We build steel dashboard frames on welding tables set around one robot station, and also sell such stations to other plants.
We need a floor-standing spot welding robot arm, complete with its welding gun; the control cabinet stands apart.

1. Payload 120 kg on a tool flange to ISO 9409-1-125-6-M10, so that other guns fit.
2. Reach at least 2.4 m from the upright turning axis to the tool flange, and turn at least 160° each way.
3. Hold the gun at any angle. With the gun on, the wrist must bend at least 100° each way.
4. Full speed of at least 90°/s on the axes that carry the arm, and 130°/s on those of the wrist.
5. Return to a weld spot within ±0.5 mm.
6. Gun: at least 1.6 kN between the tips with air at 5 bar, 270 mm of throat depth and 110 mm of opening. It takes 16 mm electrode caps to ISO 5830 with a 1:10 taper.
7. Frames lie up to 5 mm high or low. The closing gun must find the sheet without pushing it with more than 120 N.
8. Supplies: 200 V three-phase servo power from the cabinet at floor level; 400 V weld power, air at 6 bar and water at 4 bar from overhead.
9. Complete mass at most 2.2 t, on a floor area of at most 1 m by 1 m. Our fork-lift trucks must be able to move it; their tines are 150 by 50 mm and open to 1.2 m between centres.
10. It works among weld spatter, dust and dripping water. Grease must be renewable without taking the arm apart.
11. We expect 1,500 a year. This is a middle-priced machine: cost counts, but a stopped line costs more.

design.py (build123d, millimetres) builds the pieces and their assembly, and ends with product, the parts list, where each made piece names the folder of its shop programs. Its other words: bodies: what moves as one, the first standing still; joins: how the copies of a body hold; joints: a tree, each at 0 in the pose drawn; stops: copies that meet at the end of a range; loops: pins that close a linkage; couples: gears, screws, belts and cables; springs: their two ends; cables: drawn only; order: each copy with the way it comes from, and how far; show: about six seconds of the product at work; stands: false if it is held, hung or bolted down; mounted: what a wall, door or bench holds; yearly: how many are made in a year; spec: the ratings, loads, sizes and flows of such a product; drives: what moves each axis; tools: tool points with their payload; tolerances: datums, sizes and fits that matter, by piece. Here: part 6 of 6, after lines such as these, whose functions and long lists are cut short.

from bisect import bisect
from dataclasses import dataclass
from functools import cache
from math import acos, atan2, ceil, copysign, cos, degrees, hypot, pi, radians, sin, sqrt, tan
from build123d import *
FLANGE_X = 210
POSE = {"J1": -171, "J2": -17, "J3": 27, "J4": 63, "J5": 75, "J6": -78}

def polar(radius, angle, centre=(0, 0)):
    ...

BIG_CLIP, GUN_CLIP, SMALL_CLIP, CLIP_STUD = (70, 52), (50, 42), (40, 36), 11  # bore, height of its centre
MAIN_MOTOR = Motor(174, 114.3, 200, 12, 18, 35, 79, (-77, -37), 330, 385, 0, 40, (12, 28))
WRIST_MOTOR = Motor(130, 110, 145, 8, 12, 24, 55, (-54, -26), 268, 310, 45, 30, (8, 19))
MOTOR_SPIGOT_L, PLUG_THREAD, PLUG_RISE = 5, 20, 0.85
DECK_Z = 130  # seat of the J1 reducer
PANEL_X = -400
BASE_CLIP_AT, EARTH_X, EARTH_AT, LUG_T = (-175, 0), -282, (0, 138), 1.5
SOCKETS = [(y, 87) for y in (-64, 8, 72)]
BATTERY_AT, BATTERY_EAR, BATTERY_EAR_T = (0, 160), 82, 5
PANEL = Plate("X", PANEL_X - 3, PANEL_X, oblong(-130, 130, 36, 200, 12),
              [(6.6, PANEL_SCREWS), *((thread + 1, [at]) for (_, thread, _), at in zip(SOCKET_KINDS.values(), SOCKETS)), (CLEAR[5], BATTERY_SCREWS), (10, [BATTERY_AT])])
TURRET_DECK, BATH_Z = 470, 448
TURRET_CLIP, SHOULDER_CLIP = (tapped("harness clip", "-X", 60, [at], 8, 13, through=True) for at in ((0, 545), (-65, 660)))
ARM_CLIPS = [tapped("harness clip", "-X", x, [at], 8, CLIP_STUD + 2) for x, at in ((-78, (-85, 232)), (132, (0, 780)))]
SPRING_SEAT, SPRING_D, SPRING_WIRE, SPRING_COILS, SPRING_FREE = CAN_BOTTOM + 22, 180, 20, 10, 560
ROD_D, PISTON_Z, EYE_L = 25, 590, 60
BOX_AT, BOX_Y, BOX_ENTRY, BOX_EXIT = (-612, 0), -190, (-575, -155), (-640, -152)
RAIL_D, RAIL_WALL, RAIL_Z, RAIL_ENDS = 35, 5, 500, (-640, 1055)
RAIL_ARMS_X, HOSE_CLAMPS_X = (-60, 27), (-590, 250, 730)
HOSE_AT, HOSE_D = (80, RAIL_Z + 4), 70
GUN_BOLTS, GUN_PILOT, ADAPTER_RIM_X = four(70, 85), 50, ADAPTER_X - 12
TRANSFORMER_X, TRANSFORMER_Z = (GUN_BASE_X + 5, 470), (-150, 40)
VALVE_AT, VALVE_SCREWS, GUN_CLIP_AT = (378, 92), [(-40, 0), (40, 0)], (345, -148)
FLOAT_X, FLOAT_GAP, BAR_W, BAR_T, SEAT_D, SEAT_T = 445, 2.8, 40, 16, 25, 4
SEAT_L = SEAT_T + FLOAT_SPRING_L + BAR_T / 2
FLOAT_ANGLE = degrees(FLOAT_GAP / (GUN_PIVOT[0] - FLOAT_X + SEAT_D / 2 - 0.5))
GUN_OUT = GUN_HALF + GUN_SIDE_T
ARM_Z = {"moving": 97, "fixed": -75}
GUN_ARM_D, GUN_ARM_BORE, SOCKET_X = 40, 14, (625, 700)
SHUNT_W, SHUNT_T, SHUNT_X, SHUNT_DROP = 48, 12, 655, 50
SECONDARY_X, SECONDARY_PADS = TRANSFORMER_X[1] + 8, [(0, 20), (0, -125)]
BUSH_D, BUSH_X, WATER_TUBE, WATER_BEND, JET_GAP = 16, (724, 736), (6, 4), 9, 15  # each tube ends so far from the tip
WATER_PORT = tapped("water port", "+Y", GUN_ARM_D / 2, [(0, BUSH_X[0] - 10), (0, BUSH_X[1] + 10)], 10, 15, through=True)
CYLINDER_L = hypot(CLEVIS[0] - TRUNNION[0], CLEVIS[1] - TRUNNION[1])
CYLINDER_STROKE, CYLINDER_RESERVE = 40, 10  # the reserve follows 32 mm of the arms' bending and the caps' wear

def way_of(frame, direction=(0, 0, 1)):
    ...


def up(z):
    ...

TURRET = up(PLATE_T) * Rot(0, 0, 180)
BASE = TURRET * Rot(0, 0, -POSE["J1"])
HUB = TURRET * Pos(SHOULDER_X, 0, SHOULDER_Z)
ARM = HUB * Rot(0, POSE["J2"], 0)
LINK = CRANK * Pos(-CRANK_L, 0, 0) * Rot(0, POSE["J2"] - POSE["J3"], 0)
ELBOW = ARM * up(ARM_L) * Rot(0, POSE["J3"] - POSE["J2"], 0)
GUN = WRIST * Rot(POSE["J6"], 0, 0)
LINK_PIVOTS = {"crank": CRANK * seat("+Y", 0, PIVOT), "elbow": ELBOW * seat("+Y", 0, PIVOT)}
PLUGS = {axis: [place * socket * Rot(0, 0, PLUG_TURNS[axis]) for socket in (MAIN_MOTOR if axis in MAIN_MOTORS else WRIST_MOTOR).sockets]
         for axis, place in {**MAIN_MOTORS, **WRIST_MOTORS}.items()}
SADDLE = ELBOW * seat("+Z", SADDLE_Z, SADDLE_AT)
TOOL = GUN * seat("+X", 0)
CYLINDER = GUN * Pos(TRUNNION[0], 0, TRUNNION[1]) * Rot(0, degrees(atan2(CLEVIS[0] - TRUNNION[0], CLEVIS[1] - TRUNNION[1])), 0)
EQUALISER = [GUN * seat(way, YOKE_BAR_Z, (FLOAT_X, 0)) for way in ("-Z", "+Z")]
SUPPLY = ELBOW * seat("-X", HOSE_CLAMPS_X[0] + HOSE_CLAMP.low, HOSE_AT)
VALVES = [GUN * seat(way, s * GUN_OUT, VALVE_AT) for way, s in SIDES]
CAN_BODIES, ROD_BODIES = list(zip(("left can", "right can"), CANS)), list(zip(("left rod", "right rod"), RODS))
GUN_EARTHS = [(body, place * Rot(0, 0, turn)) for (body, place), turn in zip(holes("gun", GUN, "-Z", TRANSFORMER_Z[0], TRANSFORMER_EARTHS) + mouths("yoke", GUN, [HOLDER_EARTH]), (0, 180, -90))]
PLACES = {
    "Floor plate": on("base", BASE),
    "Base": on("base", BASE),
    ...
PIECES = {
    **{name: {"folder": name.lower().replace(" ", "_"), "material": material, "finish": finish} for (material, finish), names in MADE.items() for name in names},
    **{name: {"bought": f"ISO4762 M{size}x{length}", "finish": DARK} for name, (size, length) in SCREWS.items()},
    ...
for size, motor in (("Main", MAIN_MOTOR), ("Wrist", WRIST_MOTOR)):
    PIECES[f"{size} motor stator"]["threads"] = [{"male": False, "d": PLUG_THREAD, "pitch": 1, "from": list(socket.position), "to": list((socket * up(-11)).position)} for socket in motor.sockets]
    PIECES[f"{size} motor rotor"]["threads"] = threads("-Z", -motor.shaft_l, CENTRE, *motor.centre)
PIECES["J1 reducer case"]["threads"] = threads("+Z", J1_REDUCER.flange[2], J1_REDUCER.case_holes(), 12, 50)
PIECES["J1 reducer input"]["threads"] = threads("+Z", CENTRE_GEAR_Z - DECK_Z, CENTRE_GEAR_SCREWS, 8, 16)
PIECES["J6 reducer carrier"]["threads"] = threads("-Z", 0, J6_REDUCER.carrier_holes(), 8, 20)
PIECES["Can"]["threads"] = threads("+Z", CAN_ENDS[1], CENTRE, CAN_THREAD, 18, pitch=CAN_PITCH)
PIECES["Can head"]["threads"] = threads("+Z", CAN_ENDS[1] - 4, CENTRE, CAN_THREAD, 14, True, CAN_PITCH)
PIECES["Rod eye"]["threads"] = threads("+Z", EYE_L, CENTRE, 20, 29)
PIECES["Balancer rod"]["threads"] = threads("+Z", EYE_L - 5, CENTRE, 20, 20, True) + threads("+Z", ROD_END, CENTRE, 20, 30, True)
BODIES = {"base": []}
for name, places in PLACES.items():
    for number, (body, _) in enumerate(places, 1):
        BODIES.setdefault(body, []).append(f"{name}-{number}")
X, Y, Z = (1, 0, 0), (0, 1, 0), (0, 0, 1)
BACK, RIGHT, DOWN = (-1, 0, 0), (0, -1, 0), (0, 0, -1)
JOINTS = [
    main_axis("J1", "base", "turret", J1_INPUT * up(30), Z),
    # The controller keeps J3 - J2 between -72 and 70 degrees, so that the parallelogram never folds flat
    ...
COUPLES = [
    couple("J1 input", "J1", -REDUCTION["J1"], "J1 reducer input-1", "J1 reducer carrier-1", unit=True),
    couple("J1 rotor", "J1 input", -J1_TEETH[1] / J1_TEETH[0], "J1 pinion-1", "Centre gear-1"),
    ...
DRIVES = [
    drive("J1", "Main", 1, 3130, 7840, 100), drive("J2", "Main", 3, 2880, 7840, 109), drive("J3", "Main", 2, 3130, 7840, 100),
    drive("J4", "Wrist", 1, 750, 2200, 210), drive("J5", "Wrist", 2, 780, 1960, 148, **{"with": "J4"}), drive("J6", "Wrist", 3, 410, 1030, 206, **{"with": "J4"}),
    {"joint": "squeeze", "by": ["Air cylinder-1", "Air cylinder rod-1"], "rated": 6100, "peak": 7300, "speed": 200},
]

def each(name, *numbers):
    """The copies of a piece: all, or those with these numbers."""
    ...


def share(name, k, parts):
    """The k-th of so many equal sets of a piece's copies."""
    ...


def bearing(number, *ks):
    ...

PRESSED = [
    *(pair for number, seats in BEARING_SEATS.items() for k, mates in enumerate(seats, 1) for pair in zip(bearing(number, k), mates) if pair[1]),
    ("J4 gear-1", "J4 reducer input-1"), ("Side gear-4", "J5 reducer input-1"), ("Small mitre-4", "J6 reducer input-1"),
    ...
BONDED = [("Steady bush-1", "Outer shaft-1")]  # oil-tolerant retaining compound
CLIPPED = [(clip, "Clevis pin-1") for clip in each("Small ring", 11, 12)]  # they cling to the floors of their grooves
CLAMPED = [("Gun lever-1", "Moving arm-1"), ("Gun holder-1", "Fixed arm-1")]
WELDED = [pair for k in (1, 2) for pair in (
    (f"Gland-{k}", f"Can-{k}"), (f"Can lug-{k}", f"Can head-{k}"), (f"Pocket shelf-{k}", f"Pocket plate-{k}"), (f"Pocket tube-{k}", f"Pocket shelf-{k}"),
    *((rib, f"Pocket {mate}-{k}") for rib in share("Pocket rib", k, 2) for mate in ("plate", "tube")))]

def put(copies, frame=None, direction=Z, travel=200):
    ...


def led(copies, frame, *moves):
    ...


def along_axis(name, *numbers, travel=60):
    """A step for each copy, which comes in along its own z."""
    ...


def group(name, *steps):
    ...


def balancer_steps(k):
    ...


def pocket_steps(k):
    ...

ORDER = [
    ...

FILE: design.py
    group("link", put("Link-1"), *along_axis("Grease nipple", 3, 4), put(bearing("32910", 1, 3), LINK, Y), put(bearing("32910", 2, 4), LINK, RIGHT),
          put(each("Link seal", 1, 3), LINK, Y), put(each("Link seal", 2, 4), LINK, RIGHT)), led("@link", LINK, (0, 0, 250), (-400, 0, 0)),
    put(each("Link pin"), HUB, Y, 250), put(each("Pin shim") + each("Cap shim"), HUB, RIGHT), put(each("Link sleeve"), HUB, RIGHT), put(each("Link screw"), HUB, RIGHT),
    put("Left weight-1", HUB, Y), put(share("Weight bolt", 1, 2), HUB, Y), put("Right weight-1", HUB, RIGHT), put(share("Weight bolt", 2, 2), HUB, RIGHT),
    *balancer_steps(1), *balancer_steps(2),
    put("Hatch-1", HUB, Y), put(["Hatch-2", "Duct cover-1"], HUB, RIGHT), put(each("Hatch screw")[:4], HUB, Y), put(each("Hatch screw")[4:], HUB, RIGHT),
    *pocket_steps(1), *pocket_steps(2),
    *(put(each(name), ELBOW, RIGHT) for name in ("Connector box", "Terminal strip", "Box screw", "Box lid", "Lid screw", "Rail post")), *along_axis("Box grommet", 1, 2),
    put(each("Rail arm"), ELBOW), put(each("Rail screw"), ELBOW, RIGHT), put("Rail-1", ELBOW, BACK, 1200), put("Hose clamp-1", ELBOW, BACK),
    *(led(f"Hose clamp-{k}", ELBOW, (RAIL_ENDS[1] + 12 - HOSE_CLAMPS_X[k - 1], 0, 0), (0, 0, 200)) for k in (2, 3)), put(each("Rail set screw"), ELBOW),
    *along_axis("Rail plug", 1, 2), put("Supply coupling-1", SUPPLY), put("Coupling nut-1", SUPPLY, DOWN, 60),
    group("cylinder", put(["Air cylinder-1", "Air cylinder rod-1"]), *along_axis("Clevis bush", 1, 2)),

    group("moving arm", put("Moving arm-1"), put("Water bush-1", GUN, BACK), put("Moving shank-1", GUN, DOWN), {**put("Moving water tube-1"), "in_place": "threaded"},
          put("Rear plug-1", GUN, BACK), put("Gun lever-1", GUN, BACK), put(["Lever bush-1", *each("Water nipple", 1, 2)], GUN, Y), put(each("Clamp screw", 1, 2), GUN),
          put("Arm plug-1", GUN, X), put(["Electrode cap-1", "Shunt end-3"], GUN, DOWN), put("Shunt screw-3", GUN, DOWN),
          put("@cylinder", GUN), put("Clevis pin-1", GUN, Y), put("Small ring-11", GUN, Y), put("Small ring-12", GUN, RIGHT)),
    group("fixed arm", put("Fixed arm-1"), put("Water bush-2", GUN, BACK), {**put("Fixed water tube-1"), "in_place": "threaded"}, put("Rear plug-2", GUN, BACK), put("Gun holder-1", GUN, BACK),
          put(each("Water nipple", 3, 4), GUN, Y), put("Nose plug-1", GUN, X), put("Electrode cap-2", GUN),
          put(["Shunt end-4", "Gun earth lug-3", *each("Clamp screw", 3, 4)], GUN, DOWN), put(["Shunt screw-4", "Earth screw-4"], GUN, DOWN)),
    group("equaliser", put("Frame bar-1"), *(put(copy, GUN) for copy in ("Spring guide-1", "Equaliser spring-1", "Yoke bar-1", "Equaliser spring-2", "Spring guide-2", "Spring bolt-1"))),
    *(group(f"{name} {k}", put(f"{piece}-{k}"), put(f"Gun bush-{first + k}", GUN, Y)) for name, piece, first in (("side", "Gun side", 0), ("cheek", "Yoke cheek", 2)) for k in (1, 2)),
    group("yoke", put("Gun pin-1"), put("Gun spacer-1", GUN, Y), put("@cheek 1", GUN, Y),
          *(put(copy, GUN, RIGHT, 260) for copy in ("@fixed arm", "@equaliser", "@moving arm", "Gun spacer-2", "@cheek 2")),
          put(each("Holder bolt") + each("Bar screw", 5, 6), GUN, Y), put(each("Holder nut") + each("Bar screw", 7, 8), GUN, RIGHT),
          put(each("Holder dowel", 1, 2), GUN, Y), put(each("Holder dowel", 3, 4), GUN, RIGHT)),
    group("transformer", put("Transformer-1"), put(each("Shunt end", 1, 2), GUN, X), put(each("Shunt screw", 1, 2), GUN, X),
          put(each("Gun earth lug", 1, 2), GUN, DOWN), put(each("Earth screw", 2, 3), GUN, DOWN)),
    group("gun", put("@yoke"), put("@side 1", GUN, Y), put("@transformer", GUN, BACK, 300), put("Gun base-1", GUN, BACK), put(share("Gun screw", 1, 2), GUN, Y),
          put("@side 2", GUN, RIGHT), put(share("Gun screw", 2, 2) + each("Bar screw", 3, 4), GUN, RIGHT),
          put([*each("Bar screw", 1, 2), "Gun clip-1"], GUN, Y), *along_axis("Gun washer", 1, 2), *along_axis("Gun nut", 1, 2),
          *(step for k, (name, place) in enumerate(zip(("Water manifold-1", "Air valve-1"), VALVES), 1) for step in (put(name, place), put(share("Valve screw", k, 2), place)))),
    put("Tool dowel-1", TOOL), put("Gun adapter-1", TOOL), put([*each("Tool bolt"), "Tool dowel-2"], TOOL), put("@gun", TOOL),
    *(led(bolt, GUN, (-34, 0, 0), (0, *point)) for bolt, point in zip(each("Gun bolt"), GUN_BOLTS)),
]


def stop(body, frame, point, direction, across=(0, 0)):
    """A point of a cable's way; across shifts it within its bundle."""
    ahead = Vector(direction).normalized()
    spot = Vector(point) + Vector(Y) * across[0] + ahead.cross(Vector(Y)) * across[1]
    return [body, list((frame * Pos(spot)).position), list(way_of(frame, ahead))]


def plugged(body, motor, plug):
    return stop(body, plug, (motor.plug, 0, PLUG_RISE * motor.plug), BACK)


def through_base(socket, across):
    """Between the two large clips the bundle twists with J1. They are closed with J1 at zero, on torsion cables that bear 360 degrees a metre each way."""
    y, z = SOCKETS[socket]
    return [stop("base", BASE, (PANEL_X + 19, y, z), X, (across[0] / 3, across[1] / 3)), stop("base", BASE, (-268, 0.6 * y, 75), (1, -y / 200, -0.1), (across[0], across[1] / 2)),
            stop("base", BASE, (*BASE_CLIP_AT, DECK_Z - 30 - BIG_CLIP[1]), X, across), stop("base", BASE, (-80, 0, 48), X, across),
            *(stop(body, BASE * Rot(0, 0, POSE["J1"] * k / 3), (0, 0, DECK_Z + (TURRET_DECK - DECK_Z) * k / 3), Z, across) for k, body in enumerate(("base", "base", "turret", "turret"))),
            in_clip("turret", TURRET, TURRET_CLIP, BIG_CLIP, across)]


def in_clip(body, frame, hole, clip, across):
    return stop(body, frame, hole.seats(clip[1])[0].position, Z, across)


def through_arm(across):
    """The bow behind the shoulder lies inside the counterweight's sweep, and holds the slack that wraps round the hub at full reach."""
    flat = (2 * across[0], across[1] / 2)
    return [in_clip("turret", TURRET, SHOULDER_CLIP, SMALL_CLIP, across), stop("turret", HUB, (-258, -120, -245), (-1, -0.9, 1.1), across), stop("turret", HUB, (-362, -260, -40), Z, across),
            stop("arm", ARM, (-280, -160, 205), (1, 0.7, 0.1), across), stop("arm", ARM, (-185, -95, 160), X, across), in_clip("arm", ARM, ARM_CLIPS[0], SMALL_CLIP, across),
            stop("arm", ARM, (-30, -85, 332), (1, 0, 0.4), across), stop("arm", ARM, (80, -30, 520), Z, across), in_clip("arm", ARM, ARM_CLIPS[1], SMALL_CLIP, across),
            stop("elbow", ELBOW, (10, 0, 10), BACK, across), stop("elbow", ELBOW, (-130, 0, -30), BACK, flat), stop("elbow", SADDLE, (0, 0, 14.5), BACK, flat)]


def motor_cable(axis, coder):
    k = int(axis[1]) - 1
    socket = 2 if coder else k // 3
    if k < 3:
        # Crank and weights sweep the room behind the column: the J1 cables pass between their motor and the column, the others rise along the cheeks
        s = (1, -1, 1)[k]
        way = [stop("turret", TURRET, (19, 115, 612 + 18 * coder), Y), stop("turret", TURRET, (19, 205, 612 + 42 * coder), (0, 1, 0.15))] if k == 0 else [
            stop("turret", TURRET, (36 - 14 * coder, s * 104, 675), (0, 0.1 * s, 1)), stop("turret", TURRET, (18 - 12 * coder, s * 108, 810), Z),
            stop("turret", TURRET, (5, s * 190, 885 + 12 * coder), (0, s, 0)),
            stop("turret", TURRET, (70, s * (370 + 40 * coder), 940), (0.7, s, 0.3))]
        way = through_base(socket, polar(28, 120 * k + 60 * coder)) + way + [plugged("turret", MAIN_MOTOR, PLUGS[axis][coder])]
    else:
        across, s = polar(13, 120 * k + 60 * coder), (1, -1, 1)[k - 3]
        way = [] if k == 3 else [stop("elbow", ELBOW, (-332 - 10 * coder, s * 57, -28), (-1, 0.6 * s, 0.2)), stop("elbow", ELBOW, (-360 - 20 * coder, s * 76, 20), Z),
                                 stop("elbow", ELBOW, (-360 - 20 * coder, s * 76, 80), Z), stop("elbow", ELBOW, (-372 - 25 * coder, s * 108, 130), (-0.3, s, 0.6)),
                                 stop("elbow", ELBOW, (-390 - 40 * coder, s * 172, 195), (-0.3, 0, 1))]
        way = through_base(socket, across) + through_arm(across) + way + [plugged("elbow", WRIST_MOTOR, PLUGS[axis][coder])]
    return {"d": 8 if coder else 12, "finish": "black rubber", "through": way}


SLEEVE_END, SLEEVE_WAY = (1065, 200, -186), (0.25, 0, -1)


def hose(d, finish, across, sag, *end):
    """From the sleeve, in a hanging loop, through the gun's clip. Sag: the loop's depth and its bow to the side."""
    low = (ELBOW * Pos(*SLEEVE_END)).position + Vector(-150, -150 - sag[1], -sag[0])
    clip = (GUN_CLIP_AT[0], GUN_OUT + GUN_CLIP[1], GUN_CLIP_AT[1])
    return {"d": d, "finish": finish, "through": [stop("elbow", ELBOW, SLEEVE_END, SLEEVE_WAY, across), stop("elbow", Location(), low, (-1, -0.9, 0)),
                                                  stop("gun", GUN, (clip[0] + 280, clip[1] + 25, clip[2] - 40), (-1, 0, 0.5), across), stop("gun", GUN, clip, BACK, across), *end]}


def lugged(k, direction):
    body, place = GUN_EARTHS[k]
    return stop(body, place, (-26, 0, 5.6), direction)


def on_gun(d, finish, *stops):
    return {"d": d, "finish": finish, "through": [stop(body, GUN, point, direction) for body, point, direction in stops]}


ORANGE, GREEN_YELLOW, PORT_Y = "#e8501e rubber", "#7fa82a rubber", GUN_OUT + 56
# Rails, all from the controller's cabinet through the base's three sockets (80 A contacts for J1 to J3, 46 A for J4 to J6, each with six for the brakes; 37 signal contacts):
#   200 V three-phase from the servo amplifiers: J1 to J3 20 A, 75 A peak, on 4 mm2; J4 to J6 9 A, 32 A peak, on 2.5 mm2; with earth, in each motor's 12 mm cable
#   90 V DC, 0.5 A each, from the brake outputs of the stop board: two cores of the same cable; the stop circuit opens the servo contactor and drops the brakes
#   5 V, 0.3 A each, from the axis board, and 6 V from the battery case: each pulse coder's 8 mm cable, with its serial data
#   24 V, 2 A, from the I/O module to the connector box, and on through the conduit and sleeve to the air valve, flow switch and thermostat
# The cell's overhead drop plugs into the coupling on the rail, and runs on in the sleeve: air at 6 bar, water feed and return, and
#   400 V, 135 A at 50% from the weld timer to the transformer, on two cores of 25 mm2
#   protective earth on 25 mm2 to the transformer's case, and by a strap of 25 mm2 on to the holder and the secondary: 3 milliohm from coupling to electrode
# The sleeve swings free beyond the last clamp. With the loops that makes 1.8 m to the gun's clip, which is never more than 1.07 m away:
# the rest winds round the wrist, and the cell's program keeps J4 + J6 within 270 degrees each way while this gun is on
CABLES = [
    *(motor_cable(axis, coder) for axis in POSE for coder in (0, 1)),
    {"d": 8, "finish": "black rubber", "through": [*through_base(2, (0, 0)), *through_arm((0, 0)), stop("elbow", ELBOW, (-390, -60, -32), BACK),
                                                   stop("elbow", ELBOW, (-510, -115, -105), (-1, -0.7, 0)), stop("elbow", ELBOW, (*BOX_ENTRY, -64), Z),
                                                   stop("elbow", ELBOW, (-566, -152, -22), Z)]},
    # Battery lead, and the base's earth
    {"d": 5, "finish": "black rubber", "through": [stop("base", BASE, (PANEL.low, *BATTERY_AT), X), stop("base", BASE, (PANEL_X + 55, 35, 125), (0, 1, -1)),
                                                   stop("base", BASE, (PANEL_X + 19, *SOCKETS[2]), BACK)]},
    {"d": 6, "finish": GREEN_YELLOW, "through": [stop("base", BASE, (PANEL_X + 19, *SOCKETS[0]), X), stop("base", BASE, (EARTH_X - 3.6, -26, EARTH_AT[1]), Y)]},
    # From the terminal strip into the conduit
    {"d": 8, "finish": "black rubber", "through": [stop("elbow", ELBOW, (-568, -152, 10), BACK), stop("elbow", ELBOW, (*BOX_EXIT, 58), Z), stop("elbow", ELBOW, (*BOX_EXIT, 70), Z)]},
    {"d": 40, "finish": "#a9adb2 plastic", "through": [stop("elbow", ELBOW, (*BOX_EXIT, 69), Z), stop("elbow", ELBOW, (-770, -50, 320), (-0.3, 0.5, 1)),
                                                       stop("elbow", SUPPLY, (0, 0, 75), DOWN), stop("elbow", SUPPLY, (0, 0, 30), DOWN)]},
    {"d": HOSE_D, "finish": "#4d4a48 rubber", "through": [*(stop("elbow", ELBOW, (x, *HOSE_AT), X) for x in (HOSE_CLAMPS_X[0] + 24, HOSE_CLAMPS_X[1], HOSE_CLAMPS_X[2] + 12)),
                                                         stop("elbow", ELBOW, (905, 205, 345), (0.45, 0.25, -1)), stop("elbow", ELBOW, (985, 212, 130), (0.3, 0, -1)),
                                                         stop("elbow", ELBOW, SLEEVE_END, SLEEVE_WAY)]},
    hose(22, "black rubber", (-4, 12), (300, 0), stop("gun", GUN, (250, 95, -235), (0, -1, -1)), stop("gun", GUN, (300, 40, -280), (1, -0.5, 0)),
         stop("gun", GUN, (360, 0, TRANSFORMER_Z[0] - 55), Z)),
    hose(10, GREEN_YELLOW, (-18, 2), (290, 20), stop("gun", GUN, (290, 105, -195), (0, -1, -0.6)), stop("gun", GUN, (345, 67, -190), (1, 0, 0.6)), lugged(0, X)),
    hose(16, ORANGE, (15, 4), (280, 40), stop("gun", GUN, (270, 200, -50), Z), stop("gun", GUN, (345, 245, 70), (1, 0, 0.6)),
         stop("gun", GUN, (VALVE_AT[0] + 20, PORT_Y, VALVE_AT[1]), RIGHT)),
    hose(16, ORANGE, (8, -13), (255, 25), stop("gun", GUN, (287, 175, -60), Z), stop("gun", GUN, (325, 215, 50), (0.6, 0, 1)),
         stop("gun", GUN, (VALVE_AT[0] - 20, PORT_Y, VALVE_AT[1]), RIGHT)),
    hose(12, "black rubber", (-8, -7), (265, -25), stop("gun", GUN, (270, 130, -195), (-0.2, -0.6, -1)), stop("gun", GUN, (268, -70, -215), RIGHT), stop("gun", GUN, (400, -230, -40), Z),
         stop("gun", GUN, (VALVE_AT[0] + 20, -PORT_Y, VALVE_AT[1]), Y)),
    hose(8, "black rubber", (-6, -19), (235, -15), stop("gun", GUN, (255, 135, -175), (-0.2, -0.5, -1)), stop("gun", GUN, (250, -70, -200), RIGHT), stop("gun", GUN, (275, -190, -40), Z),
         stop("gun", GUN, (VALVE_AT[0] - 90, -GUN_OUT - 38, VALVE_AT[1]), Y)),
    {"d": 10, "finish": GREEN_YELLOW, "through": [lugged(1, BACK), stop("gun", GUN, (530, -80, -148), (1, 0, 0.4)), lugged(2, X)]},
    # Air from the valve to both ends of the cylinder
    on_gun(14, "black rubber", ("gun", (VALVE_AT[0] - 20, -PORT_Y, VALVE_AT[1]), RIGHT), ("gun", (300, -220, 185), Z), ("cylinder", (258, -72, 235), Y)),
    on_gun(10, "#b87a3a plastic", ("gun", (VALVE_AT[0], -GUN_OUT - 22, VALVE_AT[1] + 24), Z), ("gun", (380, -115, 300), (0, 0.7, 1)), ("cylinder", (403, -20, 291), DOWN)),
    # Water from the manifold to each arm, and back
    *(on_gun(10, "#2a8f96 rubber", ("gun", (VALVE_AT[0] + 60, y, VALVE_AT[1] + lift), X), ("gun", (SOCKET_X[0] - 20, y + 22, ARM_Z[arm]), X), (body, (x, 42, ARM_Z[arm]), RIGHT))
      for body, arm, lift in (("jaw", "moving", 10), ("gun", "fixed", -10)) for (_, x), y in zip(WATER_PORT.points, (GUN_OUT + 12, GUN_OUT + 30))),
    # Water from the manifold to the transformer, and back
    *(on_gun(12, "black rubber", ("gun", (VALVE_AT[0] - 60, GUN_OUT + 22, VALVE_AT[1] + step), BACK), ("gun", (250, 230, 50 + step), (0.3, 1, -0.6)),
             ("gun", (400 + step, 290, -110), (0.6, -0.3, -1)), ("gun", (380 + 2 * step, 55, TRANSFORMER_Z[0] - 36), RIGHT)) for step in (-8, 8)),
    # Two cores each from the valve's plug to the flow switch and to the thermostat
    on_gun(5, "black rubber", ("gun", (VALVE_AT[0] - 80, -GUN_OUT - 21, VALVE_AT[1] + 17), Z), ("gun", (305, -90, 130), Y), ("gun", (325, 90, 137), Y),
           ("gun", (VALVE_AT[0] - 48, GUN_OUT + 21, VALVE_AT[1] + 24), DOWN)),
    on_gun(5, "black rubber", ("gun", (VALVE_AT[0] - 70, -GUN_OUT - 21, VALVE_AT[1] - 17), DOWN), ("gun", (312, -GUN_OUT - 16, -150), DOWN), ("gun", (320, -55, TRANSFORMER_Z[0] - 40), Y)),
    # Laminated copper shunts from the transformer's secondary to lever and holder, each in a glass-silicone sleeve and drawn as four strands
    *(on_gun(SHUNT_T, "#8a4a32 rubber", ("gun", (SECONDARY_X + SHUNT_T / 2, y, pad_z - 20), DOWN), ("gun", (535, y, sag), X),
             (body, (SHUNT_X - 20, y, ARM_Z[arm] - SHUNT_DROP - SHUNT_T / 2), (1, 0, 0.5)))
      for (_, pad_z), (body, arm, sag) in zip(SECONDARY_PADS, (("jaw", "moving", -50), ("yoke", "fixed", -180))) for y in (-18, -6, 6, 18)),
]


def reach(seconds, *angles):
    return {"move": {axis: angle - POSE[axis] for axis, angle in zip(POSE, angles)}, "seconds": seconds}


OPEN, SQUEEZE = ({"move": {"squeeze": stroke}, "seconds": 0.3} for stroke in (-CYLINDER_STROKE, 0))
ROBOT_KG, EXTRAS_KG = 1550, 332

product = {
    "name": "Spot welding robot",
    "yearly": 1500,
    "pieces": PIECES,
    "bodies": BODIES,
    "joins": [[*pair, join] for join, pairs in (("press", PRESSED), ("weld", WELDED), ("glue", BONDED), ("clamp", CLIPPED + CLAMPED)) for pair in pairs],
    "joints": JOINTS,
    "loops": [{"between": ["link", "elbow"], "at": list(LINK_PIVOTS["elbow"].position), "axis": list(way_of(HUB, Y))},
              *({"between": [body, "turret"], "at": list(frame.position), "axis": list(way_of(HUB, Y))} for body, frame in ROD_BODIES),
              {"between": ["cylinder rod", "jaw"], "at": list((CYLINDER * up(CYLINDER_L)).position), "axis": list(way_of(GUN, Y))}],
    "couples": COUPLES,
    "drives": DRIVES,
    "springs": [{"copy": spring, "from": [can_body, list((can * up(SPRING_SEAT)).position)], "to": [rod_body, list((frame * up(PISTON_Z)).position)]}
                for spring, (can_body, can), (rod_body, frame) in zip(each("Balancer spring"), CAN_BODIES, ROD_BODIES)]
    + [{"copy": spring, "from": ["gun", list((place * up(SEAT_L - SEAT_T)).position)], "to": ["yoke", list((place * up(BAR_T / 2)).position)]}
       for spring, place in zip(each("Equaliser spring"), EQUALISER)],
    "stops": [{"joint": "equaliser", "at": s * FLOAT_ANGLE, "between": ["Yoke bar-1", guide]} for s, guide in zip((-1, 1), each("Spring guide"))],
    "tools": [{"on": "Tool flange-1", "at": list((TOOL * up(FLANGE_X)).position), "payload_kg": 120}],
    "cables": CABLES,
    "order": ORDER,
    "tolerances": {"together": [["Gun holder", "Yoke cheek"]]},
    "show": [OPEN, reach(1.2, -122, -40, 5, 5, 63, -12), SQUEEZE, OPEN, reach(1.6, -55, 26, 16, -15, 100, 0), SQUEEZE, OPEN, reach(1.8, *POSE.values()), SQUEEZE],
    "stands": False,
    "mounted": ["Floor plate-1"],
    "spec": {"grams": 1000 * (ROBOT_KG + EXTRAS_KG), "mates": [["Tool flange-1", "PCD 125"]],
             # Each cap needs 4 l/min; its tube passes about 6 at a drop of 2 bar
             "flows": [{"of": "water", "bar": 4, "in": list((feed * up(18)).position), "out": list((back * up(18)).position), "bore": WATER_TUBE[1]}
                       for (_, feed), (_, back) in zip(PLACES["Water nipple"][::2], PLACES["Water nipple"][1::2])]},
}
